We need our own six-axis robot arm for loading lathes, mills and small presses. Customers want something they can bolt beside a machine: 5 kg at the tool, 800 mm reach from the base axis to the wrist centre, and another 5 kg of their own valves on the elbow, with signals and air brought there. The first two wrist axes must take 15 N m and the last one 5 N m. It should swing at least 300° about its base, do 180°/s on the three main axes and 250°/s on the wrist axes, and come back to within ±0.1 mm. The front 300 mm of the arm, measured back from the tool face with the wrist straight, has to pass a loading hatch 200 mm wide and 150 mm high.

It stands on our usual pedestal: four M10 on a 230 mm square, each with an 8 mm dowel 26 mm inboard along the fore-and-aft sides. Grippers are ISO 9409-1-40-4-M6. The control cabinet is a separate job and gives you 220 V single phase, 1.1 kW. Keep the arm under 65 kg so that a small shop hoist can place it. There will be chips and some oil mist about, and nothing may hang outside the arm between base and tool that a machine door could catch. If the power drops, nothing may sag, whatever the pose.

We're planning 300 a year. I'd like it to cost us under 8,000 euros to build without the cabinet, with no more than 40,000 euros of tooling. We have our own machining, sheet metal, welding, painting and assembly. Outside, we can get castings of every kind, forgings, extrusions, gears, moulded plastics and rubber, printed parts, plating and electronics.

---

## What full stretch asks of each joint

The wrist centre must stand 800 mm from axis 1. I put axis 2 52 mm forward of it, with a 352 mm upper arm and a forearm 380 mm long that lies 110 mm above axis 3: 52 + 352 + √(380² + 110²) = 799.6 mm. The tool face is 95 mm further on.

Held level, the tool's 5 kg puts 5 × 9.81 × 0.843 = 41 N m on axis 2, and the valves about 50 N × 0.37 m = 19 N m. With the arm's own weight I estimate 136 to 146 N m on axis 2 and 48 to 56 N m on axis 3, both still to be tested.

## Layout: the hatch, the hidden cables and the tooling budget decide

| Choice | Taken | Alternative | Why it loses |
|---|---|---|---|
| Gearing | strain wave units with their own output bearings | planetary, 3 arcmin of play | 0.00087 rad × 843 mm = 0.73 mm at the tool, against ±0.1 |
| Upper arm | two cheeks, drives left, cables right | one cheek | motor and reducer fill axis 2 on the drive side, so the cables would hang outside |
| Motor 3 | in the arm's box, 150 mm below axis 3, with a belt | in line with the reducer | it would end 94 + 102 = 196 mm from the centre plane, 72 beyond the cover, and add 1.25 × 9.81 × 0.15 = 1.8 N m to axis 2 |
| Motor 5 | across the forearm, with a belt | in line with axis 5 | 58 + 101 mm on one side and 62 on the other make 221 mm; the hatch is 200 |
| Links | aluminium sand castings | milled from solid, or die cast | the upper arm needs a 150 × 184 × 484 mm block, 36 kg, mostly for chips; dies for ten castings don't fit 40,000 euros |

Iron castings would be 2.6 times as heavy as aluminium ones, which the 65 kg limit rules out.

## Motors, ratios and brakes

Rated torque allows for 75% efficiency with a belt and 80% without, and stops at the reducer's mean limit. On axis 2 that limit governs.

| Axis | Motor | Ratio | Rated, N m | Needed, N m | Brake at the joint, N m | Motor speed at the axis' top speed |
|---|---|---|---|---|---|---|
| 1 | 400 W | 80 | 76 | carries no weight | none | 220°/s: 2,930 rpm |
| 2 | 600 W | 120 | 151 | 136–146 | 240 | 220°/s: 4,400 rpm |
| 3 | 200 W | 133 | 63 | 48–56 | 172 | 220°/s: 4,860 rpm |
| 4 | 100 W | 100 | 24 | 15 | 32 | 290°/s: 4,830 rpm |
| 5 | 100 W | 80 | 19 | 15 | 26 | 337°/s: 4,490 rpm |
| 6 | 50 W | 50 | 6 | 5 | 10 | 540°/s: 4,500 rpm |

The motors may turn at 5,000 rpm. Strain wave gears can be driven backwards, so axes 4 and 6 have brakes too. Motor 6 must end inside the 73 mm wrist barrel, so it has a thin brake and is only 68 mm long.

At axis 2's peak of 247 N m, the twelve M5 on a 128 mm circle between drive plate and arm carry 247 / 0.064 / 12 = 320 N each, by friction; an M5 of class 8.8 clamps with about 7 kN, which holds 700 N even at a friction of 0.1. On the cable side, hollow stubs with ball bearings hold axes 2, 3 and 5. These bearings are bonded in their seats with 1 mm of room behind them, so that they find their place before the bond cures.

## Ends of travel

On axis 1, a 16 mm pin in a TPU sleeve hangs from the turret at 146 mm radius and meets a post at the back of the base. Sleeve and post are 26 and 14 mm wide, so they touch 20 mm off centre, which is 8° short of half a turn: ±172°, with the controller's limit at ±170°. I size the stop for 20 kN. The pin sees 20,000 N × 14 mm / 402 mm³ = 700 MPa, so it is a hardened dowel. Spring pins take the blow off the lug's screws.

Urethane pads on the upper arm stop axes 2 and 3. Two 5 mm pins stop axis 4. Whether blows at full speed stay within the 20 kN, and within what the shoulder's pad and these two pins can take, has to be worked out from their energy before release.

## Getting twelve lines through the joints

Five motors' cables, the user's cable and a 4 mm air hose rise through a 31.5 mm sleeve in reducer 1. At axis 2 the loom winds round a fixed guide like a clock spring, then climbs the right cheek and enters the elbow through the hollow stub. Four motor cables run on through a 17 mm tube inside axis 4's hollow shaft. The last two wind round a guide on the wrist. Rubber-lined clips, a tie on the shoulder's guide and a groove in the wrist's guide hold the loom on both sides of each joint that it passes. Two cells in the base keep the encoders' zeros.

## Making 300 a year

| Pieces | Material | Process | What it asks of the shape |
|---|---|---|---|
| Base, turret, upper arm, elbow, forearm, wrist, covers, rear cap | aluminium A356 | sand cast, milled, painted | 1.2° draft (3.5° on the cap), 2.5 mm on machined faces, walls of about 4 to 8 mm |
| Turret disc, adaptors, stubs, pulleys, roll flange and ring | aluminium 6061-T6 | turned, drilled | stepped rounds; grooves milled on pulleys |
| Bulkhead, motor plates, collar halves | aluminium 6061-T6 | milled | slots on the motor mounts tension the belts |
| Deck, drive plate, hollow shaft; stop post, lugs | steel C45 | turned; milled | |
| Panel, band | steel DC01 | laser cut; band also bent | 3 mm sheet for the panel, 1 mm for the band |
| Floor cover, battery shelf, loom bracket | galvanised steel DX51D | laser cut; the last two bent | 2 mm sheet, clinched nuts |
| Tool flange; cable tube | stainless steel 303; 304 | turned; sawn and ground | |
| Cable sleeve | acetal | turned | |
| Cable guides, cell holder | PA12 | printed | no tools for odd shapes |
| Buffer, stop pads | TPU | turned, milled | |
| Gaskets | closed-cell foam | die cut | lie in 1 mm rebates |
| Battery board | FR4 | etched, assembled | |

Motors, reducers, belts, bearings, plugs and fasteners are bought. One motor plate serves axes 1 and 3, and one arm cover fits both cheeks.

## Building it round the loom

The base, deck, reducer 1 and turret go together first, and rubber plugs close the deck's holes behind the turret's screws. Motor 1 enters from below, and the loom is fed up through the sleeve. The upper arm drops over the turret's head; motor 2 and its reducer enter from the left, and the stub slides on over the loom from the right. The elbow follows. Forearm and wrist are built on the bench and screwed to the elbow from behind. Covers come last, once the zeros are set, and belts 3 and 5 can be reached by taking one off. The stubs have jacking threads, so they can be drawn out with their bearings.

## Check against the brief

The model doesn't yet have two changes that I call for below before release: it lacks a way inside for the gripper's lines, and it still has the elbow pad that can't take the blow alone.

- **Payload and elbow load:** to be tested. With the load's centre at the tool face, axis 2 keeps only 5 N m at the upper estimate. A centre 100 mm further out would use that up. The moment must be worked out anew from the weighed links and a real gripper; above 151 N m, axis 2 needs a larger reducer.
- **Signals and air on the elbow:** met, by eight cores to a 12-pole socket and a 4 mm hose.
- **Reach:** met to the rounding, 799.6 mm.
- **Wrist loads:** met by the motors' ratings; 24, 19 and 6 N m against 15, 15 and 5. How warm they run in the closed links is to be tested.
- **Swing:** met, 340° against 300°.
- **Speeds:** met by the motors' top speed, with 220°/s on the main axes against 180 and at least 290°/s on the wrist against 250; under full load, to be tested.
- **Return within ±0.1 mm:** to be tested.
- **Hatch:** met; 146 mm wide and 100 high, against 200 and 150.
- **Pedestal and gripper faces:** met; four 12 mm holes for M10 on a 230 mm square, each with an 8 mm pin hole 26 mm inboard, and four M6 on a 40 mm circle with a 50 mm spigot.
- **Mass:** met, 56 kg against 65.
- **Supply:** the motors add up to 1.45 kW against 1.1, so the controller must keep them from giving full power together. To be tested.
- **Chips and mist:** to be tested. Every cover has a foam gasket, the rear cap, panel and floor cover too, since mist would creep in under bare metal. It would also find the deck's six 18 mm holes under the turret and the zero pins' holes at axes 2, 3 and 5. Rubber plugs close the six, and set screws in the stubs' jacking threads the three; a set screw comes out when its axis' zero is set anew.
- **Nothing outside:** met for the arm's own cables, which run inside from base to wrist. The user's plug and air fitting stand out behind the elbow, and the stop's lugs at the turret's foot; the buyer has yet to be asked whether a door can reach these, and if one can, they need guards. Missed for the lines from the customer's valves to the gripper, which have no way inside. Before release they must get one through forearm and wrist to the flange, for which axis 6 needs a hollow reducer with its motor beside it; whether that still fits the hatch and the 5 N m left on axis 2, and what it adds in weight and price, has to be worked out.
- **No sagging:** not shown until the brakes on axes 2 to 6 have gripped; then they hold, with 240 N m against 146 on axis 2 and 172 against 56 on axis 3. The cabinet must store power for the drives to hold the arm until then, and how far it still drops is to be tested. Axis 1 runs down, but carries no weight on a level pedestal.
- **Elbow stop:** missed. The pad gives only an estimated 0.2 to 0.4 mm before the castings bear, and one that cracks under the blow of a loaded forearm at 220°/s could let it fall. Before release the pad must be made to take that blow alone, even if axis 3 loses some travel; its height and hardness have to be worked out from the blow's energy, and tested.
- **Cost and tooling:** not costed. Sand casting, shared pieces and printed guides serve them, but quotes must be added up against 8,000 and 40,000 euros.

Still open:

- The supplier must confirm motor 6's 68 mm length.
- Axis 5 has no buffer: past its limit the nose meets the fork. Unless a sum shows that reducer and castings stand this at 337°/s, the fork's throat must get a pad.
- Beyond about 80° forward on axis 3, the controller must keep a rolled forearm and a bent wrist off the shoulder; this has to go into the cabinet's specification.

design.py (build123d, millimetres) builds the pieces and their assembly, and ends with product, the parts list, where each made piece names the folder of its shop programs. Its other words: bodies: what moves as one, the first standing still; joins: how the copies of a body hold; joints: a tree, each at 0 in the pose drawn; couples: gears, screws, belts and cables; cables: drawn only; order: each copy with the way it comes from, and how far; show: about six seconds of the product at work; stands: false if it is held, hung or bolted down; mounted: what a wall, door or bench holds; carries: the load of its use; yearly: how many are made in a year; spec: the ratings, loads, sizes and flows of such a product; drives: what moves each axis; tools: tool points with their payload; tolerances: datums, sizes and fits that matter, by piece. Part 1 of 4:

FILE: design.py
"""Six-axis industrial arm: 5 kg payload, 800 mm reach."""

from cmath import rect
from functools import cache
from itertools import combinations
from math import acos, cos, degrees, pi, radians, sin, sqrt, tan
from typing import NamedTuple

from build123d import *


# ---------------------------------------------------------------- axes and pose

SHOULDER_X, SHOULDER_Z = 52, 455  # axis 2 from axis 1 and from the floor
ARM_LENGTH = 352  # axis 2 to axis 3
ELBOW_RISE = 110  # axis 3 to axis 4
FOREARM_LENGTH = 380  # axis 3 to the wrist centre
NOSE_LENGTH = 95  # wrist centre to the flange's face
POSE = {1: -1.2, 2: 0.8, 3: -2.2, 4: 0, 5: 45, 6: 0}  # from an upright arm, a level forearm and a straight wrist

HERE = Location()
TURRET = Rot(0, 0, POSE[1])
ARM = TURRET * Pos(SHOULDER_X, 0, SHOULDER_Z) * Rot(0, POSE[2], 0)
ELBOW = ARM * Pos(0, 0, ARM_LENGTH) * Rot(0, POSE[3], 0) * Pos(0, 0, ELBOW_RISE)
FOREARM = ELBOW * Rot(POSE[4], 0, 0)
WRIST = FOREARM * Pos(FOREARM_LENGTH, 0, 0) * Rot(0, POSE[5], 0)
FLANGE = WRIST * Rot(POSE[6], 0, 0)

# Frames whose z points to that side of a link
LEFT, RIGHT, AHEAD, BEHIND, DOWN = Rot(-90, 0, 0), Rot(90, 0, 0), Rot(0, 90, 0), Rot(0, -90, 0), Rot(180, 0, 0)
ACROSS = Location(Plane.YZ)  # x across the robot, y up, z ahead
HEAD_AXIS = Pos(SHOULDER_X, 0, SHOULDER_Z)
ARM_TOP = Pos(0, 0, ARM_LENGTH)
BARREL_AXIS = Pos(0, 0, -ELBOW_RISE)
FORK_AXIS = Pos(FOREARM_LENGTH, 0, 0)

# ---------------------------------------------------------------- shop sizes

STOCK = 2.5  # on the machined faces of castings
DRAFT = 1.2
EDGE, BLEND, CORE_EDGE = 3, 4, 2.5  # on the outside, inside and cored corners of castings
SLIP = {50: 0.03, 100: 0.06, 250: 0.1}  # off a spigot or key, up to that size
PRESS, BOND = 0.02, 0.03  # a bearing is pressed on its stub, and bonded in its aluminium seat, which would let a press fit go when warm
FLOAT = 1  # behind a support bearing, which finds its place along the axis before its bond cures
LEAD = 0.5  # chamfer on spigots and bores
GAP = 0.4  # between the members of a bought unit, on diameter
RIM_LAND, GASKET, GASKET_REBATE = 1.5, 1.5, 1  # closed-cell foam, squeezed by a third
DRILL_POINT = 140
PITCH = {3: 0.5, 4: 0.7, 5: 0.8, 6: 1.0, 8: 1.25, 12: 1.75}
TAP_DRILL = {3: 2.5, 4: 3.3, 5: 4.2, 6: 5.0, 8: 6.8, 12: 10.2}
CLEARANCE = {3: 3.4, 4: 4.5, 5: 5.5, 6: 6.6, 8: 9.0, 12: 13.5}
COUNTERBORE = {3: 6.0, 4: 8.0, 5: 10.0, 6: 11.0, 8: 14.0}
SCREW_HEAD = {3: (5.5, 2.5), 4: (7, 3), 5: (8.5, 4), 6: (10, 5), 8: (13, 6), 12: (18, 10)}  # ISO 4762: across, key


class Round(NamedTuple):
    """A piece of revolution about z: (diameter, from, to) for each step outside and inside."""
    outside: list
    inside: list = []
    edge: float = LEAD


class Holes(NamedTuple):
    """Like holes whose mouths lie at level on the frame's z and look along way."""
    kind: str
    frame: Location
    level: float
    way: int
    at: list
    d: float
    depth: float
    through: bool = False
    sink: tuple = (0, 0)  # counterbore: diameter, depth
    cored: float = 0  # a bore's diameter before it is cut
    mouth: float = 0  # chamfer on a counterbore
    root: float = 0  # radius between a round's wall and its floor

    def places(self, down=0):
        return [self.frame * Pos(x, y, self.level - self.way * down) * (HERE if self.way > 0 else DOWN) for x, y in self.at]

    @property
    def pilot(self):
        """Diameter and full depth of the drill."""
        if self.kind == "tap":
            return TAP_DRILL[self.d], self.depth + (0 if self.through else 2 * PITCH[self.d])
        if self.kind == "ream":
            return round(self.d - 0.2, 1), self.depth + (0 if self.through else 1)
        return self.d, self.depth


class Recess(NamedTuple):
    """A milled seat with round corners, whose floor lies at level on the frame's z."""
    frame: Location
    level: float
    length: float
    width: float
    corner: float
    depth: float = STOCK


def slip_fit(d):
    return d - next(play for size, play in SLIP.items() if d <= size)


def circle(d, count, start=0.0):
    return [(d / 2 * cos(a), d / 2 * sin(a)) for a in (radians(start + 360 * k / count) for k in range(count))]


def polar(r, angle):
    return circle(2 * r, 1, angle)[0]


def corners(x, y, centre=(0, 0)):
    return [(centre[0] + i * x, centre[1] + j * y) for i, j in ((1, 1), (-1, 1), (-1, -1), (1, -1))]


def clear(frame, start, end, at, thread, sink=0):
    """Clearance holes for screws that go in at start."""
    return Holes("clear", frame, start, 1 if start > end else -1, at, CLEARANCE[thread], abs(start - end), True, (COUNTERBORE[thread], sink) if sink else (0, 0))


def drilled(frame, start, end, at, d):
    return Holes("clear", frame, start, 1 if start > end else -1, at, d, abs(start - end), True)


def tapped(frame, start, end, at, thread, through=False, sink=(0, 0)):
    return Holes("tap", frame, start, 1 if start > end else -1, at, thread, abs(start - end), through, sink)


def reamed(frame, start, end, at, d, through=False):
    return Holes("ream", frame, start, 1 if start > end else -1, at, d, abs(start - end), through)


def bored(frame, start, end, d, cored=0, through=False, fit=True):
    """A seat with a lead-in, or without fit a plain milled round."""
    return Holes("seat" if fit else "round", frame, start, 1 if start > end else -1, [(0, 0)], d, abs(start - end), through, cored=cored)


def steps_outline(steps, edge, outward):
    """(radius, z) along stepped diameters, with a chamfer on each corner that stands out."""
    points = []
    for k, (d, low, high) in enumerate(steps):
        r = d / 2
        proud = [d > 0 and edge > 0 and (not 0 <= j < len(steps) or outward * (d - steps[j][0]) > 2 * edge) for j in (k - 1, k + 1)]
        points += [(r - outward * edge, low), (r, low + edge)] if proud[0] else [(r, low)]
        points += [(r, high - edge), (r - outward * edge, high)] if proud[1] else [(r, high)]
    return points


def half_section(shape):
    inside = shape.inside or [(0, shape.outside[0][1], shape.outside[-1][2])]
    with BuildSketch(Plane.XZ) as sketch:
        Polygon(*steps_outline(shape.outside, shape.edge, 1), *steps_outline(inside, shape.edge, -1)[::-1], align=None)
    return sketch.sketch


def hole_shape(holes):
    """One hole, its mouth at the origin."""
    r, (drill, deep) = holes.d / 2, holes.pilot
    if holes.kind == "seat":
        points = [(r + LEAD, 0), (r, -LEAD)]
    elif holes.sink[1]:
        points = [(holes.sink[0] / 2 + holes.mouth, 0)] * bool(holes.mouth) + [(holes.sink[0] / 2, -holes.mouth), (holes.sink[0] / 2, -holes.sink[1]), (r, -holes.sink[1])]
    else:
        points = [(r, 0)]
    if holes.through or holes.kind in ("seat", "round"):
        end = holes.depth + holes.through
        points += [(r, -end), (0, -end)]
    else:
        points += [(r, -holes.depth), (drill / 2, -holes.depth), (drill / 2, -deep), (0, -deep - drill / 2 / tan(radians(DRILL_POINT / 2)))]
    with BuildPart() as hole:
        with BuildSketch(Plane.XZ) as section:
            Polygon((0, 0), *points[::-1], align=None)
            if holes.root:
                fillet(section.vertices().sort_by_distance((r, -holes.depth))[0], holes.root)
        revolve(axis=Axis.Z)
    return hole.part


def cut(*features):
    """Takes holes and recesses out of the piece that is being built."""
    for feature in features:
        if isinstance(feature, Recess):
            extrude(recess_outline(feature), amount=feature.depth + 1, mode=Mode.SUBTRACT)
        else:
            with Locations(*feature.places()):
                add(hole_shape(feature), mode=Mode.SUBTRACT)


def recess_outline(recess):
    with BuildSketch(level(recess.frame, recess.level)) as sketch:
        RectangleRounded(recess.length, recess.width, recess.corner)
    return sketch.sketch


def level(frame, z):
    return Plane(frame * Pos(0, 0, z))


def rod(frame, d, start, end, at=((0, 0),), mode=Mode.ADD):
    """Adds or removes cylinders along the frame's z."""
    with Locations(*[frame * Pos(x, y, (start + end) / 2) for x, y in at]):
        Cylinder(d / 2, abs(end - start), mode=mode)


def block(xs, ys, zs, mode=Mode.ADD):
    with Locations((sum(xs) / 2, sum(ys) / 2, sum(zs) / 2)):
        Box(*(abs(b - a) for a, b in (xs, ys, zs)), mode=mode)


def face_off(frame, z):
    """Takes off what stands beyond that level."""
    split(bisect_by=level(frame, z), keep=Keep.BOTTOM)


def turned(shape, *features):
    with BuildPart() as piece:
        revolve(half_section(shape), Axis.Z)
        cut(*features)
    return piece.part


def rise(run, draft=DRAFT):
    return run * tan(radians(draft))


# ---------------------------------------------------------------- the loom's sizes and the axes' zeros

# Screened torsion cables with ETFE cores: (axis, 0) is a motor's power and brake cable and (axis, 1) its encoder's; then the user's cable and air hose
LINE_D = {(1, 0): 6.5, (2, 0): 6.5, (3, 0): 6.5, (4, 0): 5, (5, 0): 5, (6, 0): 4, **{(pair, 1): 4 for pair in (1, 2, 3, 4, 5, 6, "user")}, ("user", 0): 4}
BUNDLE_D = {12: 19, 10: 17, 8: 14, 6: 13, 4: 10.5, 2: 8}  # by the number of lines
CLIP_BORE = {lines: int(d - 0.5) for lines, d in BUNDLE_D.items()}  # rubber-lined clips, the next size under their bundle
CLIP_WIDE, CLIP_WALL, CLIP_FOOT, CLIP_EAR = 12, 2, 1.6, 5


def clip_loop(lines):
    """The middle of a clip's loop: beside its screw, and above its seat."""
    return CLIP_BORE[lines] / 2 + 8, CLIP_BORE[lines] / 2 + CLIP_WALL


# At its zero, each of axes 2, 3 and 5 takes a pin that passes a jacking thread of the stub and stands in both links: radius, angle, diameter
ZERO_PIN = {2: (64, 270, 4), 3: (45.5, 90, 3), 5: (33, 180, 2.5)}
ZERO_NOTCH = 4  # at their zeros, axes 4 and 6 take a gauge bar in a notch on each side of the joint


def zero_hole(axis, frame, start, end, through=False):
    r, angle, d = ZERO_PIN[axis]
    return reamed(frame, start, end, [polar(r, angle)], d, through)


def zero_notch(frame, face, rim, deep=3):
    """In the underside of a rim whose face looks along the frame's z."""
    return Recess(frame * Pos(rim + 1, 0), face - deep, 2 * deep + 2, ZERO_NOTCH, 1.6, deep)


# ---------------------------------------------------------------- servo motors


class Frame(NamedTuple):
    side: float
    across_corners: float
    spigot: float
    bolts: list
    thread: int
    flange: float
    shaft: float
    shaft_length: float
    cap: float
    cap_length: float
    hub_gap: float  # from the motor's face to its pulley
    cap_edge: float = 0


FRAME_60 = Frame(60, 78, 50, circle(70, 4, 45), 5, 6.5, 14, 30, 52, 24, 9)
FRAME_40 = Frame(40, 52, 30, circle(46, 4, 45), 3, 5, 8, 25, 34, 18, 6, 3)
BRAKED_100_W, BARE_50_W, THIN_BRAKE = 101, 54, 14  # motor 6 has a thin spring-applied brake behind its stator, so that it ends inside the wrist's barrel
MOTOR = {1: (FRAME_60, 92), 2: (FRAME_60, 138), 3: (FRAME_60, 102), 4: (FRAME_40, BRAKED_100_W), 5: (FRAME_40, BRAKED_100_W), 6: (FRAME_40, BARE_50_W + THIN_BRAKE)}  # frame, length
KEY = {14: (5, 2, 16), 8: (3, 1.2, 12)}  # DIN 6885 by shaft: width, height over the shaft, length
RELIEF_DEEP, RELIEF_GAP, RELIEF_ROOT = 15, 1, 5


def cap_relief(axis, face, play):
    """The milled room in a casting's wall for the end of a motor's encoder cap."""
    frame, length = MOTOR[axis]
    floor = -length - RELIEF_GAP
    return bored(face, floor + RELIEF_DEEP, floor, frame.cap + play, fit=False)._replace(root=RELIEF_ROOT)


# ---------------------------------------------------------------- belt stages

PULLEY_HUB, PULLEY_FLANGE, BELT_WIDTH = 7, 1.5, 9
HTD = {5: (0.57, 2.2, 3.2, 11, 1.7, 0.5), 3: (0.38, 1.2, 2, 10, 1.2, 0.3)}  # by pitch: cord over the tips, groove depth and width, face, belt's back, radius of the tips


class Pulley(NamedTuple):
    pitch: int
    teeth: int
    bore: float
    hub: float
    screw: int
    outer_flange: bool = False  # the two pulleys of a belt have their flanges on opposite sides
    hub_length: float = PULLEY_HUB
    seat: tuple = ()  # for a bearing at the far end: diameter, depth

    @property
    def tip(self):
        return self.pitch * self.teeth / pi - 2 * HTD[self.pitch][0]

    @property
    def face(self):
        return self.hub_length + PULLEY_FLANGE, self.hub_length + PULLEY_FLANGE + HTD[self.pitch][3]

    @property
    def blank(self):
        (low, high), flange = self.face, round(self.tip + self.pitch + 1)
        if self.outer_flange:
            steps = [(self.hub, 0, low), (self.tip, low, high), (flange, high, high + PULLEY_FLANGE)]
        else:
            steps = [(self.hub, 0, self.hub_length), (flange, self.hub_length, low), (self.tip, low, high)]
        end = steps[-1][2]
        return Round(steps, [(self.bore, 0, end - self.seat[1]), (self.seat[0], end - self.seat[1], end)] if self.seat else [(self.bore, 0, end)], 0.3)

    @property
    def set_screws(self):
        """One beside a key, else two."""
        angles = (90,) if self.bore in KEY else (90, 180)
        middle = (self.face[0] if self.seat else self.hub_length) / 2
        return [tapped(Pos(0, 0, middle) * Rot(0, 0, a) * AHEAD, self.hub / 2, self.bore / 2 - 1, [(0, 0)], self.screw, True) for a in angles]


PULLEY_30, PULLEY_48 = Pulley(5, 30, 14, 24, 4), Pulley(5, 48, 45, 61, 5)
PULLEY_19, PULLEY_21 = Pulley(5, 19, 14, 24, 4), Pulley(5, 21, 14, 24, 4, True)
PINION, PULLEY_32 = Pulley(3, 20, 8, 16, 3), Pulley(3, 32, 8, 16, 3, True)
BEARING_4, TUBE_BEARING = (25, 37, 7), (17, 26, 5)  # round the hollow shaft, and between its pulley and the cable tube
PULLEY_40 = Pulley(3, 40, BEARING_4[0], 33, 3, True, 4.5, (TUBE_BEARING[1] + BOND, TUBE_BEARING[2]))
BELT = {1: (PULLEY_30, PULLEY_48, 340), 3: (PULLEY_19, PULLEY_21, 400), 4: (PINION, PULLEY_40, 171), 5: (PINION, PULLEY_32, 318)}  # driver, driven, length
REDUCTION = {1: 50, 2: 120, 3: 120, 4: 50, 5: 50, 6: 50}


def centres(axis):
    """The distance between a belt's pulleys."""
    small, large, length = BELT[axis]
    free = length - small.pitch * (small.teeth + large.teeth) / 2
    step = small.pitch * (large.teeth - small.teeth) / pi
    return round((free + sqrt(free ** 2 - 2 * step ** 2)) / 4, 2)


class Plate(NamedTuple):
    """A motor plate; its slots run along x, the belt's way."""
    motor: Frame
    length: float
    width: float
    thick: float
    slots: tuple
    thread: int
    travel: float = 4

    @property
    def holes(self):
        return [bored(HERE, self.thick, 0, self.motor.spigot, through=True), tapped(HERE, self.thick, 0, self.motor.bolts, self.motor.thread, True)]


PLATE_60, PLATE_40 = Plate(FRAME_60, 66, 86, 6, (15, 37.5), 5), Plate(FRAME_40, 44, 65, 5, (13, 27), 4)

# ---------------------------------------------------------------- base

FOOT, FOOT_THICK, FOOT_CORNER, PAD_TOP = 254, 17, 12, 21
FLOOR_BOLT, FLOOR_PIN = 115, 89
BASE_D, BASE_TOP, BASE_WALL = 252, 226, 8
BOX_BACK, BOX_WIDTH, BOX_LOW, BOX_HIGH, BOX_WALL = -179, 176, 20, 190, 7
BASE_MOUTH, BASE_LIP, BASE_OPENING, FLOOR_RECESS = 210, 16, 212, 7
FLOOR_REBATE = 217  # for the floor's gasket, inside the screws
POST_X, POST_THICK, POST_WIDE, POST_SEAT, POST_SHOULDER, POST_TOP, POST_TONGUE = -150, 30, 48, 188, 252, 277, 14
BOX_ROOF, POST_WASHER, POST_HEADS, PLUG_HOLE = 167, (24, 13, 2.5), 168.5, 20  # the thick roof carries the stop's blow into the walls
LUG_PIN = 146  # the stop's radius

DECK_BOLTS, DECK_PIN = circle(224, 12, 15), [(112, 0)]
FLOOR_BOLTS = circle(223, 6, 0)
POST_BOLTS = [(POST_X, -13), (POST_X, 13)]
PANEL_BOLTS = corners(BOX_WIDTH / 2 - 6, (BOX_HIGH - BOX_LOW) / 2 - 6.5, (0, (BOX_HIGH + BOX_LOW) / 2))
POST_POCKET = Recess(Pos(POST_X, 0), POST_SEAT, POST_THICK + 0.4, POST_WIDE + 0.4, POST_THICK / 2)
POST_SCREWS = clear(HERE, POST_HEADS, POST_SEAT, POST_BOLTS, 12)
POST_WASHER_SEAT = Recess(ACROSS * Pos(0, POST_HEADS - 12) * DOWN, -POST_X - 14, 72, 24, 10.5, POST_X + 14 - BOX_BACK)
BASE_HOLES = [
    bored(HERE, BASE_TOP, BASE_TOP - BASE_LIP, BASE_MOUTH, BASE_MOUTH - 2 * STOCK, True),
    tapped(HERE, BASE_TOP, BASE_TOP - BASE_LIP, DECK_BOLTS, 6, True),
    reamed(HERE, BASE_TOP, BASE_TOP - 8, DECK_PIN, 6),
    POST_SCREWS,
    drilled(HERE, BOX_LOW, BOX_LOW + BOX_WALL + 1, POST_BOLTS, PLUG_HOLE),  # the post's screws and their driver pass here
    bored(HERE, 0, FLOOR_RECESS, 234, BASE_OPENING, fit=False),
    bored(HERE, FLOOR_RECESS, FLOOR_RECESS + GASKET_REBATE, FLOOR_REBATE, BASE_OPENING, fit=False),
    tapped(HERE, FLOOR_RECESS, FOOT_THICK, FLOOR_BOLTS, 4, True),
    drilled(HERE, 0, PAD_TOP, corners(FLOOR_BOLT, FLOOR_BOLT), 12),  # M10 floor bolts on a 230 square
    reamed(HERE, 0, PAD_TOP, corners(FLOOR_PIN, FLOOR_BOLT), 8, True),
    tapped(ACROSS, BOX_BACK, BOX_BACK + 11, PANEL_BOLTS, 4),
]


def box_section():
    """The connector box seen from behind, drafted from the middle."""
    half = (BOX_HIGH - BOX_LOW) / 2
    side = [(BOX_WIDTH / 2, rise(BOX_WIDTH / 2) - half), (BOX_WIDTH / 2, half - rise(BOX_WIDTH / 2))]
    with BuildSketch() as section:
        with Locations((0, BOX_LOW + half)):
            Polygon((0, -half), *side, (0, half), *[(-y, z) for y, z in side[::-1]], align=None)
        fillet([v for v in section.vertices() if abs(v.X) > 1], EDGE)
    return section.sketch


@cache
def base_blank():
    with BuildPart() as blank:
        rod(HERE, BASE_D, 0, BASE_TOP + STOCK)
        with BuildSketch(Plane.YZ):
            add(box_section())
        extrude(amount=BOX_BACK - STOCK)
        fillet(blank.edges(Select.NEW), BLEND)
        # foot, with a cove round the barrel
        with BuildSketch(Plane.XY.offset(-STOCK)):
            RectangleRounded(FOOT, FOOT, FOOT_CORNER)
        extrude(amount=FOOT_THICK + STOCK)
        add(foot_cove())
        block((-FOOT / 2, -BASE_D / 4), (EDGE - BOX_WIDTH / 2, BOX_WIDTH / 2 - EDGE), (0, BOX_LOW + 4))
        add(foot_pads())
    return blank.part


def box_opening():
    """The connector box's room seen from behind."""
    with BuildSketch() as opening:
        with Locations((0, BOX_LOW + BOX_WALL + 1)):
            Rectangle(BOX_WIDTH - 2 * BOX_WALL, BOX_ROOF - BOX_LOW - BOX_WALL - 1, align=(Align.CENTER, Align.MIN))
        with Locations(*PANEL_BOLTS):
            Circle(7, mode=Mode.SUBTRACT)
        fillet(opening.vertices(), CORE_EDGE)
    return opening.sketch


def panel_rebate(play=0.0):
    """The gasket's room in the box's rim. It passes inside the screws, which clamp metal on metal."""
    bolt_y, bolt_z = PANEL_BOLTS[3]
    land, reach = 3.5 + play, BOX_WIDTH / 2 - RIM_LAND - play
    side = [(bolt_y - land, BOX_LOW + 3.5 + play), (bolt_y - land, bolt_z + land), (reach, bolt_z + land), (reach, BOX_ROOF + 7 - play)]
    with BuildSketch() as rebate:
        Polygon(*side, *[(-y, z) for y, z in side[::-1]], align=None)
        fillet(rebate.vertices(), CORE_EDGE)
    return rebate.sketch


def foot_pads():
    """A raised pad under each floor bolt and its pin, blended into the foot."""
    with BuildPart() as pads:
        block((-FOOT, FOOT), (-FOOT, FOOT), (FOOT_THICK - 1, FOOT_THICK))
        with BuildSketch(Plane.XY.offset(FOOT_THICK)):
            with Locations(*corners((FLOOR_BOLT + FLOOR_PIN) / 2, FLOOR_BOLT)):
                SlotCenterToCenter(FLOOR_BOLT - FLOOR_PIN, 2 * FOOT_CORNER)
        extrude(amount=PAD_TOP - FOOT_THICK)
        fillet([edge for wire in pads.faces().filter_by(Plane.XY).group_by(Axis.Z)[1][0].inner_wires() for edge in wire.edges()], CORE_EDGE)
        with BuildSketch():
            RectangleRounded(FOOT, FOOT, FOOT_CORNER)
        extrude(amount=PAD_TOP, mode=Mode.INTERSECT)
    return pads.part


def foot_cove(radius=4):
    with BuildPart() as cove:
        with BuildSketch(Plane.XZ):
            with Locations((BASE_D / 2 - 1, FOOT_THICK - 1)):
                Rectangle(radius + 1, radius + 1, align=Align.MIN)
            with Locations((BASE_D / 2 + radius, FOOT_THICK + radius)):
                Circle(radius, mode=Mode.SUBTRACT)
        revolve(axis=Axis.Z)
        Box(FOOT, FOOT, 2 * BASE_TOP, mode=Mode.INTERSECT)
    return cove.part


@cache
def base_room():
    with BuildPart() as room:
        rod(HERE, BASE_D - 2 * BASE_WALL, FOOT_THICK, BASE_TOP - BASE_LIP)
        fillet(room.edges().filter_by(GeomType.CIRCLE), CORE_EDGE)
        rod(HERE, BASE_OPENING, -STOCK, FOOT_THICK)
        rod(HERE, BASE_MOUTH - 2 * STOCK, BASE_TOP - BASE_LIP, BASE_TOP + STOCK)
        with BuildSketch(Plane.YZ.offset(BOX_BACK - STOCK)):
            add(box_opening())
        extrude(amount=-BOX_BACK - BASE_D / 4)
    return room.part


def make_base():
    with BuildPart() as base:
        add(base_blank())
        add(base_room(), mode=Mode.SUBTRACT)
        face_off(HERE, BASE_TOP)
        face_off(DOWN, 0)
        face_off(BEHIND, -BOX_BACK)
        with BuildSketch(level(ACROSS, BOX_BACK)):
            add(panel_rebate())
        extrude(amount=GASKET_REBATE, mode=Mode.SUBTRACT)
        cut(POST_POCKET, POST_WASHER_SEAT, *BASE_HOLES)
    return base.part


# ---------------------------------------------------------------- turret

DISC_D, DISC_LOW, DISC_HIGH, DISC_EDGE = 260, 280, 302, 4
LEDGE = 377
HEAD_R, HEAD_SIDE = 65, 56
# Skirt: height; x behind, x in front and half width on the centre lines; rear and front crease (x, y); the creases' radius
SKIRT = [(DISC_HIGH, -124, 124, 124, (-88, 90), (90, 88), 100), (308, -112, 119, 113, (-77, 86), (91, 78), 50), (322, -85, 114, 95, (-60, 78), (97, 68), 22),
         (346, -55, 113, 75, (-42, 68), (106, 63), 10), (LEDGE, -32, 114, 62, (-28, 61), (111, 61), 5), (403, -21, 115, 62, (-18, 61), (112, 61), 4),
         (425, -15.5, 116, 62, (-13, 61), (113.5, 61), 4), (443, -13.5, 116.5, 62, (-11, 61), (114, 61), 4),
         (SHOULDER_Z, SHOULDER_X - HEAD_R, SHOULDER_X + HEAD_R, 62, (SHOULDER_X - HEAD_R + 2.5, 61), (SHOULDER_X + HEAD_R - 2.5, 61), 4)]
TURRET_WALL, TURRET_SEAT, TURRET_PILOT, TURRET_OPENING = 7, 291, 218, 164
LUG_SEAT, LUG_END, LUG_WIDE, LUG_TOP = 126, 162, 58, 300
ADAPTOR_SEAT, HEAD_WALL, BEARING_2 = 48, 34, (90, 115, 13)

TURRET_BOLTS, TURRET_PIN = circle(190, 6), circle(176, 1, 30)
LUG_BOLTS = [(y, (DISC_LOW + LUG_TOP) / 2) for y in (-19.5, 19.5)]
LUG_PINS, SPRING_PIN = [(y, (DISC_LOW + LUG_TOP) / 2) for y in (-9.5, 9.5)], (10, 22)  # they take the stop's blow off the screws
REDUCER_2_BOLTS = circle(102, 12, 15)
LUG_FRAMES = [ACROSS, Rot(0, 0, 180) * ACROSS]
TURRET_HOLES = [
    bored(HERE, DISC_LOW, TURRET_SEAT, TURRET_PILOT, TURRET_OPENING),
    tapped(HERE, TURRET_SEAT, TURRET_SEAT + 16.5, TURRET_BOLTS, 8),
    reamed(HERE, TURRET_SEAT, DISC_HIGH, TURRET_PIN, 6, True),
    *[tapped(frame, LUG_SEAT, LUG_SEAT - 13.5, LUG_BOLTS, 6) for frame in LUG_FRAMES],
    *[drilled(frame, LUG_SEAT, LUG_SEAT - 13, LUG_PINS, SPRING_PIN[0])._replace(through=False) for frame in LUG_FRAMES],
    bored(HEAD_AXIS * LEFT, HEAD_SIDE, ADAPTOR_SEAT, 115, 81),
    bored(HEAD_AXIS * LEFT, ADAPTOR_SEAT, HEAD_WALL, 86, 81, True),
    tapped(HEAD_AXIS * LEFT, ADAPTOR_SEAT, HEAD_WALL, REDUCER_2_BOLTS, 5, True),
    bored(HEAD_AXIS * RIGHT, HEAD_SIDE, HEAD_SIDE - BEARING_2[2] - FLOAT, BEARING_2[1] + BOND, 106),
    zero_hole(2, HEAD_AXIS * RIGHT, HEAD_SIDE, HEAD_SIDE - 8),
]


def skirt_section(row, wall=0.0):
    z, rear, front, half, (rear_x, rear_y), (front_x, front_y), crease = row
    rear_x, rear_y, front_x, front_y = rear_x + 0.8 * wall, rear_y - 0.8 * wall, front_x - 0.8 * wall, front_y - 0.8 * wall
    with BuildSketch(Plane.XY.offset(z)) as section:
        with BuildLine():
            TangentArc((front - wall, 0), (front_x, front_y), tangent=(-rise(1), 1))
            ThreePointArc((front_x, front_y), ((rear_x + front_x) / 2, half - wall), (rear_x, rear_y))
            TangentArc((rear + wall, 0), (rear_x, rear_y), tangent=(rise(1), 1))
            mirror(about=Plane.XZ)
        make_face()
        fillet([v for v in section.vertices() if abs(v.Y) > 1], max(crease - wall, 4))
    return section.sketch


def head_room_outline():
    """The room in the head, seen from the side: a round top on a neck that sweeps out behind."""
    wall, low = TURRET_WALL + 1, LEDGE - 10
    with BuildSketch() as outline:
        with BuildLine():
            crown = CenterArc((SHOULDER_X, SHOULDER_Z), HEAD_R - wall, -2, 182)
            sweep_back = TangentArc(crown @ 1, (SKIRT[4][1] + wall, low), tangent=(0, -1))
            Polyline(sweep_back @ 1, (SKIRT[4][2] - wall - 1, low), crown @ 0)
        make_face()
    return outline.sketch


@cache
def turret_blank():
    sections = [skirt_section(row) for row in SKIRT]
    with BuildPart() as blank:
        loft(sections)
        revolve(sections[-1].face().split(Plane.YZ.offset(SHOULDER_X)), Axis((SHOULDER_X, 0, SHOULDER_Z), (0, -1, 0)), 180)
        for way in (-1, 1):
            with BuildSketch(Plane.YZ):
                Polygon(*[(way * y, z) for y, z in ((HEAD_SIDE, LEDGE), (DISC_D, LEDGE - rise(DISC_D)), (DISC_D, 2 * SHOULDER_Z), (HEAD_SIDE, 2 * SHOULDER_Z))][::way], align=None)
            extrude(amount=DISC_D, both=True, mode=Mode.SUBTRACT)
        with BuildSketch(Plane.XZ) as rim:
            with Locations((0, DISC_LOW - STOCK)):
                Rectangle(DISC_D / 2, DISC_HIGH - DISC_LOW + STOCK, align=Align.MIN)
            fillet(rim.vertices().group_by(Axis.Y)[-1].sort_by(Axis.X)[-1], DISC_EDGE)
        revolve(axis=Axis.Z)
    return blank.part


@cache
def turret_room():
    with BuildPart() as room:
        with BuildSketch(Plane.XZ):
            add(head_room_outline())
        extrude(amount=HEAD_SIDE - TURRET_WALL, both=True)
        fillet(room.edges().filter_by(lambda e: abs(e.center().Y) > 1 and e.bounding_box().size.Z > 1), CORE_EDGE)
        rod(HEAD_AXIS * LEFT, 2 * HEAD_R, HEAD_WALL, HEAD_SIDE, mode=Mode.SUBTRACT)
        rod(HEAD_AXIS * RIGHT, 2 * HEAD_R, HEAD_WALL + 3, HEAD_SIDE, mode=Mode.SUBTRACT)
        rod(HEAD_AXIS * RIGHT, 12, HEAD_WALL + 8, HEAD_SIDE, [polar(*ZERO_PIN[2][:2])], Mode.SUBTRACT)
        loft([skirt_section((z - drop, *row), wall) for (z, *row), wall, drop in zip(SKIRT[1:5], (18, 13, 9, 8), (6, 2, 1, 5))])
        rod(HERE, 20, DISC_HIGH - 1, DISC_HIGH + 12, TURRET_BOLTS, Mode.SUBTRACT)
        rod(HERE, TURRET_OPENING, DISC_LOW - STOCK, DISC_HIGH + 1)
        rod(HERE, TURRET_PILOT - 2 * STOCK, DISC_LOW - STOCK, TURRET_SEAT - STOCK)
        rod(HEAD_AXIS * LEFT, 81, 0, HEAD_SIDE)
        rod(HEAD_AXIS * LEFT, 110, ADAPTOR_SEAT + STOCK, HEAD_SIDE)
        rod(HEAD_AXIS * RIGHT, 106, 0, HEAD_SIDE)
    return room.part


def make_turret():
    with BuildPart() as turret:
        add(turret_blank())
        add(turret_room(), mode=Mode.SUBTRACT)
        face_off(DOWN, -DISC_LOW)
        for frame in LUG_FRAMES:
            face_off(frame, LUG_SEAT)
        cut(*TURRET_HOLES)
    return turret.part


# ---------------------------------------------------------------- upper arm

ARM_LOW_R, ARM_HIGH_R, ARM_WAIST, ARM_BLEND = 75, 57, 102, 70
CHEEK_INSIDE, DRIVE_CHEEK, CABLE_CHEEK = 58, 98, 86  # the left cheek holds the drives, the right one the loom
COVER_DEPTH, COVER_EDGE, COVER_WALL = 26, 22, 4
BOX_ENDS, BOX_FACES, BOX_FLAT = (75.5, 283.5), (91, 262), 62
PAD_SIZE, PAD_SEATS = (56, 76, 9), (77, 282)
ARM_WALL, CHEEK_FLOOR, STUB_SEAT, SHOULDER_BORE, ELBOW_BORE = 5.5, 66, 68, 117, 82
MOTOR_3_FACE, LOOM_WINDOW = 88, (134, 236)
CLIP_SEAT, CLIP_PAD, ARM_CLIP = 69, 56, 252  # the clip stands high, so that the cheek below it is free for the shoulder's slack

MOTOR_3_AT = Pos(0, 0, ARM_LENGTH - centres(3)) * LEFT * Rot(0, 0, 90)
COVER_BOLTS = corners(25, 102, (0, ARM_LENGTH / 2))
COVER_BOLTS_LEFT = [(x, -z) for x, z in COVER_BOLTS]
PAD_BOLTS = [(0, -25), (0, 25)]
DRIVE_PLATE_BOLTS, DRIVE_PLATE_PIN = circle(128, 12, 15), [(64, 0)]
STUB_2_BOLTS, STUB_3_BOLTS, REDUCER_3_BOLTS = circle(128, 6), circle(92, 6), circle(82, 8, 22.5)
PAD_FRAMES = [Pos(0, 0, PAD_SEATS[0]) * DOWN, Pos(0, 0, PAD_SEATS[1])]
ARM_RECESSES = [
    Recess(MOTOR_3_AT, MOTOR_3_FACE, PLATE_60.length + 10, PLATE_60.width + 1, 6.5),
    *[Recess(frame, 0, PAD_SIZE[0] + 0.5, PAD_SIZE[1] + 0.5, 6.5, 1.5) for frame in PAD_FRAMES],
    Recess(Pos(0, 0, ARM_CLIP) * RIGHT, CLIP_SEAT, CLIP_PAD + 6, 20, 6.5, 1.5),
]
ARM_HOLES = [
    bored(LEFT, DRIVE_CHEEK, CHEEK_INSIDE, SHOULDER_BORE, SHOULDER_BORE - 2 * STOCK, True),
    tapped(LEFT, DRIVE_CHEEK, DRIVE_CHEEK - 13, DRIVE_PLATE_BOLTS, 5, True),
    reamed(LEFT, DRIVE_CHEEK, DRIVE_CHEEK - 13, DRIVE_PLATE_PIN, 5, True),
    bored(ARM_TOP * LEFT, STUB_SEAT + STOCK, STUB_SEAT, 90, 67),
    bored(ARM_TOP * LEFT, STUB_SEAT, CHEEK_INSIDE, 72, 67, True, fit=False),
    tapped(ARM_TOP * LEFT, STUB_SEAT, CHEEK_INSIDE, REDUCER_3_BOLTS, 4, True),
    tapped(MOTOR_3_AT, MOTOR_3_FACE, MOTOR_3_FACE - 12, corners(*PLATE_60.slots), 5, True),
    tapped(LEFT, DRIVE_CHEEK, DRIVE_CHEEK - 10, COVER_BOLTS_LEFT, 4),
    bored(RIGHT, STUB_SEAT + STOCK, STUB_SEAT, 138.5, SHOULDER_BORE - 2 * STOCK, fit=False),
    bored(RIGHT, STUB_SEAT, CHEEK_INSIDE, SHOULDER_BORE, SHOULDER_BORE - 2 * STOCK, True),
    tapped(RIGHT, STUB_SEAT, CHEEK_INSIDE, STUB_2_BOLTS, 5, True),
    bored(ARM_TOP * RIGHT, STUB_SEAT + STOCK, STUB_SEAT, 101, ELBOW_BORE - 2 * STOCK, fit=False),
    bored(ARM_TOP * RIGHT, STUB_SEAT, CHEEK_INSIDE, ELBOW_BORE, ELBOW_BORE - 2 * STOCK, True),
    tapped(ARM_TOP * RIGHT, STUB_SEAT, CHEEK_INSIDE, STUB_3_BOLTS, 4, True),
    tapped(RIGHT, CABLE_CHEEK, CABLE_CHEEK - 10, COVER_BOLTS, 4),
    zero_hole(2, RIGHT, STUB_SEAT, CHEEK_INSIDE, True),
    zero_hole(3, ARM_TOP * RIGHT, STUB_SEAT, CHEEK_INSIDE, True),
    tapped(Pos(0, 0, ARM_CLIP) * RIGHT, CLIP_SEAT, CHEEK_INSIDE + 2, [(-clip_loop(10)[0], 0)], 4, True),
    *[tapped(frame, 0, -9, PAD_BOLTS, 4, True) for frame in PAD_FRAMES],
]


def arm_outline(inset=0.0):
    """A cheek seen from the right."""
    with BuildSketch() as outline:
        Circle(ARM_LOW_R - inset)
        with Locations((0, ARM_LENGTH)):
            Circle(ARM_HIGH_R - inset)
        Rectangle(ARM_WAIST - 2 * inset, ARM_LENGTH, align=(Align.CENTER, Align.MIN))
        fillet(outline.vertices().filter_by_position(Axis.Y, 1, ARM_LENGTH - 1), ARM_BLEND + inset)
    return outline.sketch


def arm_fork(end, face, far):
    """The room between the cheeks at one end of the box."""
    reach, way = ARM_LOW_R + 4, 1 if far > end else -1
    with BuildPart() as fork:
        with BuildSketch(Plane.XZ):
            slope = (face - end) / (ARM_WAIST - BOX_FLAT) * 2
            side = [(BOX_FLAT / 2, end - way * rise(BOX_FLAT / 2)), (reach, end + slope * (reach - BOX_FLAT / 2)), (reach, far)]
            Polygon((0, end), *side, *[(-x, z) for x, z in side[::-1]], align=None)
        extrude(amount=CABLE_CHEEK, both=True, dir=(0, 1, 0))
        with BuildSketch():
            wide = CHEEK_INSIDE + rise(reach)
            Polygon((0, -CHEEK_INSIDE), (reach, -wide), (reach, wide), (0, CHEEK_INSIDE), (-reach, wide), (-reach, -wide), align=None)
        extrude(amount=2 * ARM_LENGTH, both=True, mode=Mode.INTERSECT)
        fillet([e for e in fork.edges(Select.NEW) if abs(e.center().Z - end) < 30 and abs((e @ 0).X - (e @ 1).X) > 1], BLEND)
    return fork.part


@cache
def arm_blank():
    with BuildPart() as blank:
        with BuildSketch(level(RIGHT, -DRIVE_CHEEK - STOCK)):
            add(arm_outline())
        extrude(amount=DRIVE_CHEEK + CABLE_CHEEK + 2 * STOCK)
        for end, face, far in zip(BOX_ENDS, BOX_FACES, (-ARM_LOW_R - 4, ARM_LENGTH + ARM_HIGH_R + 4)):
            add(arm_fork(end, face, far), mode=Mode.SUBTRACT)
            fillet(blank.edges(Select.NEW), EDGE)
    return blank.part


@cache
def arm_room():
    inside = ARM_WAIST / 2 - ARM_WALL
    motor_z, (low, high) = ARM_LENGTH - centres(3), LOOM_WINDOW
    with BuildPart() as room:
        # the two cheeks
        for start, end in ((-DRIVE_CHEEK - STOCK, -CHEEK_FLOOR), (CHEEK_FLOOR, CABLE_CHEEK + STOCK)):
            with BuildSketch(level(RIGHT, start)):
                add(arm_outline(ARM_WALL))
                with Locations(*COVER_BOLTS):
                    Circle(6, mode=Mode.SUBTRACT)
            extrude(amount=end - start)
        fillet(room.edges().filter_by(lambda e: abs(abs(e.center().Y) - CHEEK_FLOOR) < 0.1), CORE_EDGE)
        # the box between them: open to the left, with a window for the loom to the right
        with BuildSketch(level(RIGHT, -CHEEK_FLOOR - BLEND)) as section:
            side = [(BOX_FLAT / 2 - 3, PAD_SEATS[0] + 9), (inside, BOX_FACES[0] + 6), (inside, BOX_FACES[1] - 4), (BOX_FLAT / 2 - 2, PAD_SEATS[1] - 9)]
            Polygon(*side, *[(-x, z) for x, z in side[::-1]], align=None)
            fillet(section.vertices(), BLEND)
            with Locations(*COVER_BOLTS):
                Circle(6, mode=Mode.SUBTRACT)
        extrude(amount=CHEEK_FLOOR + BLEND + CHEEK_INSIDE + 2)
        with BuildSketch(level(RIGHT, CHEEK_INSIDE)):
            with Locations((0, (low + high) / 2)):
                RectangleRounded(2 * inside - 16, high - low, 15)
        extrude(amount=CHEEK_FLOOR - CHEEK_INSIDE)
        # rings, shelves and pads that stand in it
        rod(LEFT, 2 * (ARM_LOW_R - ARM_WALL), DRIVE_CHEEK - 13, DRIVE_CHEEK + STOCK, mode=Mode.SUBTRACT)
        rod(RIGHT, 2 * ARM_LOW_R - 8, CHEEK_FLOOR, STUB_SEAT + STOCK, mode=Mode.SUBTRACT)
        for frame in (LEFT, RIGHT):
            rod(ARM_TOP * frame, 2 * ARM_HIGH_R - 8, CHEEK_FLOOR, STUB_SEAT + STOCK, mode=Mode.SUBTRACT)
        for way in (-1, 1):
            block((way * (FRAME_60.side / 2 + 1.5), way * ARM_WAIST), (MOTOR_3_FACE - 12, MOTOR_3_FACE + STOCK), (motor_z - 34, motor_z + 34), Mode.SUBTRACT)
            fillet(room.edges(Select.NEW), CORE_EDGE)
        block((-CLIP_PAD / 2, CLIP_PAD / 2), (-CLIP_SEAT - 1.5, -CHEEK_FLOOR), (ARM_CLIP - 7, ARM_CLIP + 7), Mode.SUBTRACT)
        # bores, cored down to a web that is milled out
        rod(LEFT, SHOULDER_BORE - 2 * STOCK, CHEEK_INSIDE + 6, DRIVE_CHEEK + STOCK)
        rod(RIGHT, SHOULDER_BORE - 2 * STOCK, CHEEK_INSIDE + 6, CABLE_CHEEK)
        rod(ARM_TOP * LEFT, 67, CHEEK_INSIDE + 6, DRIVE_CHEEK)
        rod(ARM_TOP * RIGHT, ELBOW_BORE - 2 * STOCK, CHEEK_INSIDE + 6, CABLE_CHEEK)
    return room.part


def make_upper_arm():
    with BuildPart() as arm:
        add(arm_blank())
        add(arm_room(), mode=Mode.SUBTRACT)
        face_off(LEFT, DRIVE_CHEEK)
        face_off(RIGHT, CABLE_CHEEK)
        cut(*ARM_RECESSES, *ARM_HOLES)
    return arm.part


def dome(outline, start, top, edge, bevel=0, draft=DRAFT):
    """A cover's body from its outline: drafted sides, and a round or bevelled top edge."""
    with BuildPart() as body:
        with BuildSketch(Plane.XY.offset(start)):
            add(outline)
        extrude(amount=top - start, taper=draft)
        if bevel:
            chamfer(body.edges().group_by(Axis.Z)[-1], bevel)
        fillet(body.edges().group_by(Axis.Z)[-1], edge)
    return body.part


def add_posts(places, d, start, end):
    """Takes drafted screw bosses, d across at their tips, out of a cover's room."""
    with Locations(*[(x, y, start) for x, y in places]):
        Cone(d / 2, d / 2 + 2 * rise(end - start), end - start, align=(Align.CENTER, Align.CENTER, Align.MIN), mode=Mode.SUBTRACT)


def cut_rebate(outline):
    """The step inside a cover's rim, in which the gasket lies."""
    extrude(outline, amount=GASKET_REBATE, dir=(0, 0, 1), mode=Mode.SUBTRACT)


ARM_COVER_HOLES = clear(HERE, COVER_DEPTH, 0, COVER_BOLTS, 4, sink=COVER_DEPTH - 8)._replace(mouth=2)
BELT_WAY_WIDE, BELT_WAY_DEEP = 40, 21  # belt 3 runs between the upper posts, whose flanks are milled clear of it
BELT_WAY = Recess(Pos(0, COVER_BOLTS[0][1]) * DOWN, -BELT_WAY_DEEP, BELT_WAY_WIDE, 22, 5, BELT_WAY_DEEP)


@cache
def arm_cover_blank():
    return dome(arm_outline(-rise(STOCK)), -STOCK, COVER_DEPTH, COVER_EDGE)


@cache
def arm_cover_room():
    with BuildPart() as room:
        add(dome(arm_outline(COVER_WALL + 0.5), -STOCK, COVER_DEPTH - COVER_WALL, COVER_EDGE - COVER_WALL))
        add_posts(COVER_BOLTS, 12, -STOCK, COVER_DEPTH)
        fillet(room.edges(Select.NEW), CORE_EDGE)
    return room.part


def make_arm_cover():
    with BuildPart() as cover:
        add(arm_cover_blank())
        add(arm_cover_room(), mode=Mode.SUBTRACT)
        face_off(DOWN, 0)
        with BuildSketch() as rebate:
            add(arm_outline(RIM_LAND))
            add(arm_outline(2 * COVER_WALL), mode=Mode.SUBTRACT)
        cut_rebate(rebate.sketch)
        cut(ARM_COVER_HOLES, BELT_WAY)
    return cover.part


def arm_gasket_outline():
    with BuildSketch() as outline:
        add(arm_outline(RIM_LAND + 0.4))
        add(arm_outline(ARM_WALL + 0.4), mode=Mode.SUBTRACT)
    return outline.sketch


def make_arm_gasket():
    with BuildPart() as gasket:
        extrude(arm_gasket_outline(), amount=GASKET)
    return gasket.part


# ---------------------------------------------------------------- elbow

TUBE_D, TUBE_REACH, TUBE_CORNER = 105, 81, 22
CAP_BACK, CAP_JOINT, TUBE_CREASE, TUBE_ROUND, TUBE_FRONT = -131, -62, 3, 62, 66
CAP_EDGE, CAP_DRAFT = 18, 3.5  # the taper lets the cap clear the upper arm until the pad stops axis 3
BARREL_R, BARREL_SIDE, NECK_SIDE, NECK_CORNER = 57, 56, 48, 8
RIBS, RIB_WIDE, RIB_ENDS, RIB_TOP = (-54, 5), 10, (-47, 23), 58
ELBOW_WALL, BULKHEAD_INSET, BULKHEAD_FACES, FRONT_WALL, REDUCER_4_SEAT = 6, 4, (-65, -57), 56, 64
OUTPUT_3_SEAT, BARREL_WALL, BEARING_3 = 50, 42, (55, 80, 13)

BULKHEAD_BOLTS = [(y, way * z) for y, z in ((-63, 36), (23, 37)) for way in (-1, 1)]
OUTPUT_3_BOLTS, REDUCER_4_BOLTS = circle(56, 8, 22.5), circle(70, 8, 22.5)
REDUCER_4_SCREWS = clear(AHEAD, FRONT_WALL, REDUCER_4_SEAT, REDUCER_4_BOLTS, 4)
OUTPUT_3_SCREWS = clear(BARREL_AXIS * LEFT, BARREL_WALL, OUTPUT_3_SEAT, OUTPUT_3_BOLTS, 4)
ELBOW_NOTCH = zero_notch(AHEAD, TUBE_FRONT, TUBE_D / 2)
ELBOW_HOLES = [
    bored(AHEAD, TUBE_FRONT, REDUCER_4_SEAT, 80, 46),
    bored(AHEAD, FRONT_WALL - 1.5, FRONT_WALL, 78, 46, fit=False),
    REDUCER_4_SCREWS,
    tapped(ACROSS, BULKHEAD_FACES[1], BULKHEAD_FACES[1] + 10, BULKHEAD_BOLTS, 4),
    bored(BARREL_AXIS * LEFT, BARREL_SIDE, OUTPUT_3_SEAT, 70, 40),
    bored(BARREL_AXIS * RIGHT, BARREL_SIDE, BARREL_SIDE - BEARING_3[2] - FLOAT, BEARING_3[1] + BOND, 72),
    zero_hole(3, BARREL_AXIS * RIGHT, BARREL_SIDE, BARREL_SIDE - 8),
    bored(BARREL_AXIS * LEFT, BARREL_WALL - 1.5, BARREL_WALL, 66, 40, fit=False),
    OUTPUT_3_SCREWS,
    tapped(HERE, RIB_TOP, RIB_TOP - 7, [(x, y) for x in RIBS for y in (RIB_ENDS[0] + 6, RIB_ENDS[1] - 6)], 4),
]


def tube_outline(inset=0.0, reach=TUBE_REACH, corner=TUBE_CORNER):
    """The elbow's section: round on the left, boxed out on the right for the motor."""
    r, side = TUBE_D / 2 - inset, inset - reach
    with BuildSketch() as outline:
        with BuildLine():
            bow = CenterArc((0, 0), r, -90 - DRAFT, 180 + 2 * DRAFT)
            high = (bow @ 1).Y - rise((bow @ 1).X - side)
            Polyline(bow @ 1, (side, high), (side, -high), bow @ 0)
        make_face()
        fillet(outline.vertices().group_by(Axis.X)[0], corner - inset)
    return outline.sketch


def elbow_tube(inset, front):
    rows = [(CAP_JOINT - STOCK, TUBE_REACH, TUBE_CORNER), (TUBE_CREASE, TUBE_REACH, TUBE_CORNER), (min(TUBE_ROUND, front), TUBE_D / 2 + 0.5, TUBE_D / 2 - 3)]
    rows += [(front, *rows[-1][1:])] * (front > TUBE_ROUND)
    with BuildPart() as tube:
        for x, reach, corner in rows:
            with BuildSketch(Plane.YZ.offset(x)):
                add(tube_outline(inset, reach, corner))
        loft(ruled=True)
    return tube.part

@cache
def elbow_blank():
    with BuildPart() as blank:
        # the neck that carries the tube, and the barrel round axis 3
        with BuildSketch(Plane.XY.offset(-ELBOW_RISE)) as neck:
            side = [(BARREL_R - 0.2 - rise(NECK_SIDE), -NECK_SIDE), (BARREL_R - 0.2, 0), (BARREL_R - 0.2 - rise(NECK_SIDE), NECK_SIDE)]
            Polygon(*side, *[(-x, y) for x, y in side[::-1]], align=None)
            fillet([v for v in neck.vertices() if abs(v.Y) > 1], NECK_CORNER)
        extrude(amount=ELBOW_RISE - 12)
        add(elbow_tube(0, TUBE_FRONT + STOCK))
        fillet(blank.edges(Select.NEW), BLEND)
        with BuildSketch(Plane(BARREL_AXIS * RIGHT)):
            Circle(BARREL_R)
        extrude(amount=BARREL_SIDE, both=True, taper=DRAFT)
        with BuildSketch(level(RIGHT, NECK_SIDE - 2)):
            with Locations((0, -TUBE_D / 2 - 3)):
                Rectangle(44, 18)
        extrude(amount=BARREL_SIDE - NECK_SIDE + 1, taper=DRAFT)
        # two ribs for the user's valves
        with BuildSketch(Plane.XY.offset(TUBE_D / 2 - 12)) as ribs:
            for x in RIBS:
                ends = [(RIB_WIDE / 2 - rise(abs(y)), y) for y in (RIB_ENDS[0], 0, RIB_ENDS[1])]
                Polygon(*[(x + w, y) for w, y in ends], *[(x - w, y) for w, y in ends[::-1]], align=None)
            fillet([v for v in ribs.vertices() if abs(v.Y) > 1], EDGE)
        extrude(amount=RIB_TOP + STOCK - TUBE_D / 2 + 12)
        fillet(blank.edges(Select.NEW), BLEND / 2)
        with BuildSketch(Plane.YZ):
            Polygon((0, RIB_TOP + STOCK), (TUBE_REACH, RIB_TOP + STOCK - rise(TUBE_REACH)), (TUBE_REACH, 2 * RIB_TOP), (-TUBE_REACH, 2 * RIB_TOP), (-TUBE_REACH, RIB_TOP + STOCK - rise(TUBE_REACH)), align=None)
        extrude(amount=TUBE_D, both=True, mode=Mode.SUBTRACT)
    return blank.part


@cache
def elbow_room():
    half = NECK_SIDE - ELBOW_WALL
    with BuildPart() as room:
        add(elbow_tube(ELBOW_WALL, FRONT_WALL - 1.5))
        fillet(room.faces().sort_by(Axis.X)[-1].edges(), CORE_EDGE)
        rod(ACROSS, 9, CAP_JOINT - STOCK, CAP_JOINT + 22, BULKHEAD_BOLTS, Mode.SUBTRACT)
        for y, z in BULKHEAD_BOLTS:
            block((CAP_JOINT - STOCK, CAP_JOINT + 22), (y - 4.5, y + 4.5), (z, z * 1.5), Mode.SUBTRACT)
        rod(AHEAD, 46, 0, TUBE_FRONT + STOCK)
        with BuildSketch(level(RIGHT, 1.5 - BARREL_WALL)):
            with Locations((0, -ELBOW_RISE)):
                Circle(BARREL_R - ELBOW_WALL - 1)
        extrude(amount=BARREL_WALL - 1.5 + BARREL_SIDE - BEARING_3[2] - 5)
        fillet(room.edges(Select.LAST).filter_by(GeomType.CIRCLE), CORE_EDGE)
        with BuildSketch(Plane.XY.offset(-ELBOW_RISE + 20)):
            with Locations((0, -2)):
                RectangleRounded(2 * BARREL_R - 2 * ELBOW_WALL - 14, 2 * half - 6, NECK_CORNER)
        extrude(amount=ELBOW_RISE - 40)
        rod(BARREL_AXIS * LEFT, 40, 0, BARREL_SIDE)
        rod(BARREL_AXIS * RIGHT, 72, 0, BARREL_SIDE)
    return room.part


def make_elbow_housing():
    with BuildPart() as housing:
        add(elbow_blank())
        add(elbow_room(), mode=Mode.SUBTRACT)
        face_off(AHEAD, TUBE_FRONT)
        face_off(BEHIND, -CAP_JOINT)
        face_off(HERE, RIB_TOP)
        with BuildSketch(Plane.YZ.offset(CAP_JOINT)):
            add(tube_outline(BULKHEAD_INSET))
        extrude(amount=BULKHEAD_FACES[1] - CAP_JOINT, mode=Mode.SUBTRACT)
        cut(ELBOW_NOTCH, MOTOR_4_RELIEF, *ELBOW_HOLES)
    return housing.part


CAP_DEPTH, CAP_WALL, CAP_PILLAR = CAP_JOINT - CAP_BACK, 5, 55
CAP_AT = Pos(CAP_JOINT, 0, 0) * ACROSS * DOWN
CAP_BOLTS = [(y, z) for y in (12, -24) for z in (-24, 24)]
CAP_BOSS = CAP_PILLAR + CAP_JOINT - BULKHEAD_FACES[0]
CAP_REBATE = CAP_JOINT - BULKHEAD_FACES[0] + 4.5  # takes the bulkhead and its screws' heads
CAP_AIR = (-28, 0)
SMALL_SOCKET, LARGE_SOCKET, AIR_HOLE = (30, 20, 23), (50, 38, 39), 12.5  # flange, shell, screws' square
CAP_SCREWS = clear(HERE, CAP_DEPTH, CAP_BOSS, CAP_BOLTS, 4, sink=4.5)
CAP_HOLES = [
    CAP_SCREWS,
    bored(HERE, CAP_DEPTH, CAP_DEPTH - CAP_WALL, SMALL_SOCKET[1] + 0.5, through=True, fit=False),
    tapped(HERE, CAP_DEPTH, CAP_DEPTH - CAP_WALL, corners(SMALL_SOCKET[2] / 2, SMALL_SOCKET[2] / 2), 3, True),
    drilled(HERE, CAP_DEPTH, CAP_DEPTH - CAP_WALL, [CAP_AIR], AIR_HOLE),
    *[bored(Pos(x, y), CAP_BOSS - 1.5, CAP_BOSS, 16, fit=False) for x, y in CAP_BOLTS],
]


@cache
def cap_blank():
    return dome(tube_outline(-rise(STOCK, CAP_DRAFT)), -STOCK, CAP_DEPTH, CAP_EDGE, draft=CAP_DRAFT)


@cache
def cap_room():
    with BuildPart() as room:
        add(dome(tube_outline(CAP_WALL + 0.5), -STOCK, CAP_DEPTH - CAP_WALL, CAP_EDGE - CAP_WALL, draft=CAP_DRAFT))
        add_posts(CAP_BOLTS, 12, CAP_BOSS - 1.5, CAP_DEPTH)
        fillet(room.edges(Select.NEW), CORE_EDGE)
    return room.part


def make_rear_cap():
    with BuildPart() as cap:
        add(cap_blank())
        add(cap_room(), mode=Mode.SUBTRACT)
        face_off(DOWN, 0)
        extrude(tube_outline(BULKHEAD_INSET), amount=CAP_REBATE, mode=Mode.SUBTRACT)
        cut_rebate(tube_outline(RIM_LAND))
        cut(*CAP_HOLES)
    return cap.part


def cap_gasket_outline():
    """It is slipped round the bulkhead's edge."""
    with BuildSketch() as outline:
        add(tube_outline(RIM_LAND + 0.4))
        add(tube_outline(BULKHEAD_INSET), mode=Mode.SUBTRACT)
    return outline.sketch


def make_cap_gasket():
    with BuildPart() as gasket:
        extrude(cap_gasket_outline(), amount=GASKET)
    return gasket.part


# ---------------------------------------------------------------- forearm

FOREARM_ROOT, CONE_END, CONE_END_D = 116, 176, 91
FOREARM_R, FOREARM_REAR, DISH_R = 50, 179, 480
BELT_SIDE, LOOM_SIDE = 70, 54  # the right cheek holds the belt, the left one the wrist's cables
FORK_INSIDE, THROAT, THROAT_BEVEL = 38, 312, 10
SIDE_COVERS, SHELL = {1: (14, 8, 11), -1: (8, 6, 0)}, 3.8  # right and left: depth, edge radius, bevel
FOREARM_WALL, REDUCER_5_SEAT, STUB_5_SEAT, MOTOR_5_FACE, ROOT_BORE, FORK_BORE = 5.5, 46, 44, 53, 76, 60

MOTOR_5_AT = Pos(FOREARM_LENGTH - centres(5), 0, 0) * RIGHT
SIDE_BOLTS = [(x, z) for x in (FOREARM_REAR, FOREARM_LENGTH) for z in (-45, 45)]
ROOT_BOLTS, ROOT_PIN = circle(91, 8, 22.5), [(45.5, 0)]
FOREARM_CLIPS, CLIP_BOSS = {4: (190, 22, -33), 2: (THROAT - 6.5, STUB_5_SEAT, -10)}, 13  # where their screws stand, by their lines
REDUCER_5_BOLTS, STUB_5_BOLTS = circle(72, 8, 22.5), circle(69, 6, 30)
MOTOR_5_SEAT = Recess(MOTOR_5_AT, MOTOR_5_FACE, PLATE_40.length + 12, PLATE_40.width + 1, 5.5)
FOREARM_HOLES = [
    bored(AHEAD, FOREARM_ROOT, FOREARM_ROOT + 4, ROOT_BORE, ROOT_BORE - 2 * STOCK),
    tapped(AHEAD, FOREARM_ROOT, FOREARM_ROOT + 11.5, ROOT_BOLTS, 4),
    reamed(AHEAD, FOREARM_ROOT, FOREARM_ROOT + 8, ROOT_PIN, 4),
    bored(FORK_AXIS * RIGHT, BELT_SIDE, REDUCER_5_SEAT + STOCK, 80.8, 76, fit=False),  # trims the cast bosses beside the reducer
    bored(FORK_AXIS * RIGHT, REDUCER_5_SEAT + STOCK, REDUCER_5_SEAT, 80, 57, fit=False),
    bored(FORK_AXIS * RIGHT, REDUCER_5_SEAT, FORK_INSIDE, 62, 57, True, fit=False),
    tapped(FORK_AXIS * RIGHT, REDUCER_5_SEAT, FORK_INSIDE, REDUCER_5_BOLTS, 3, True),
    tapped(MOTOR_5_AT, MOTOR_5_FACE, MOTOR_5_FACE - 9, corners(*PLATE_40.slots), 4, True),
    tapped(RIGHT, BELT_SIDE, BELT_SIDE - 8, SIDE_BOLTS, 3),
    bored(FORK_AXIS * LEFT, STUB_5_SEAT + 2, STUB_5_SEAT, 79, FORK_BORE - 2 * STOCK, fit=False),
    bored(FORK_AXIS * LEFT, STUB_5_SEAT, FORK_INSIDE, FORK_BORE, FORK_BORE - 2 * STOCK, True),
    tapped(FORK_AXIS * LEFT, STUB_5_SEAT, FORK_INSIDE, STUB_5_BOLTS, 3, True),
    tapped(LEFT, LOOM_SIDE, LOOM_SIDE - 8, SIDE_BOLTS, 3),
    zero_hole(5, FORK_AXIS * LEFT, STUB_5_SEAT, FORK_INSIDE, True),
    *[tapped(LEFT, y, y - 8, [(x, -z)], 4) for x, y, z in FOREARM_CLIPS.values()],
]
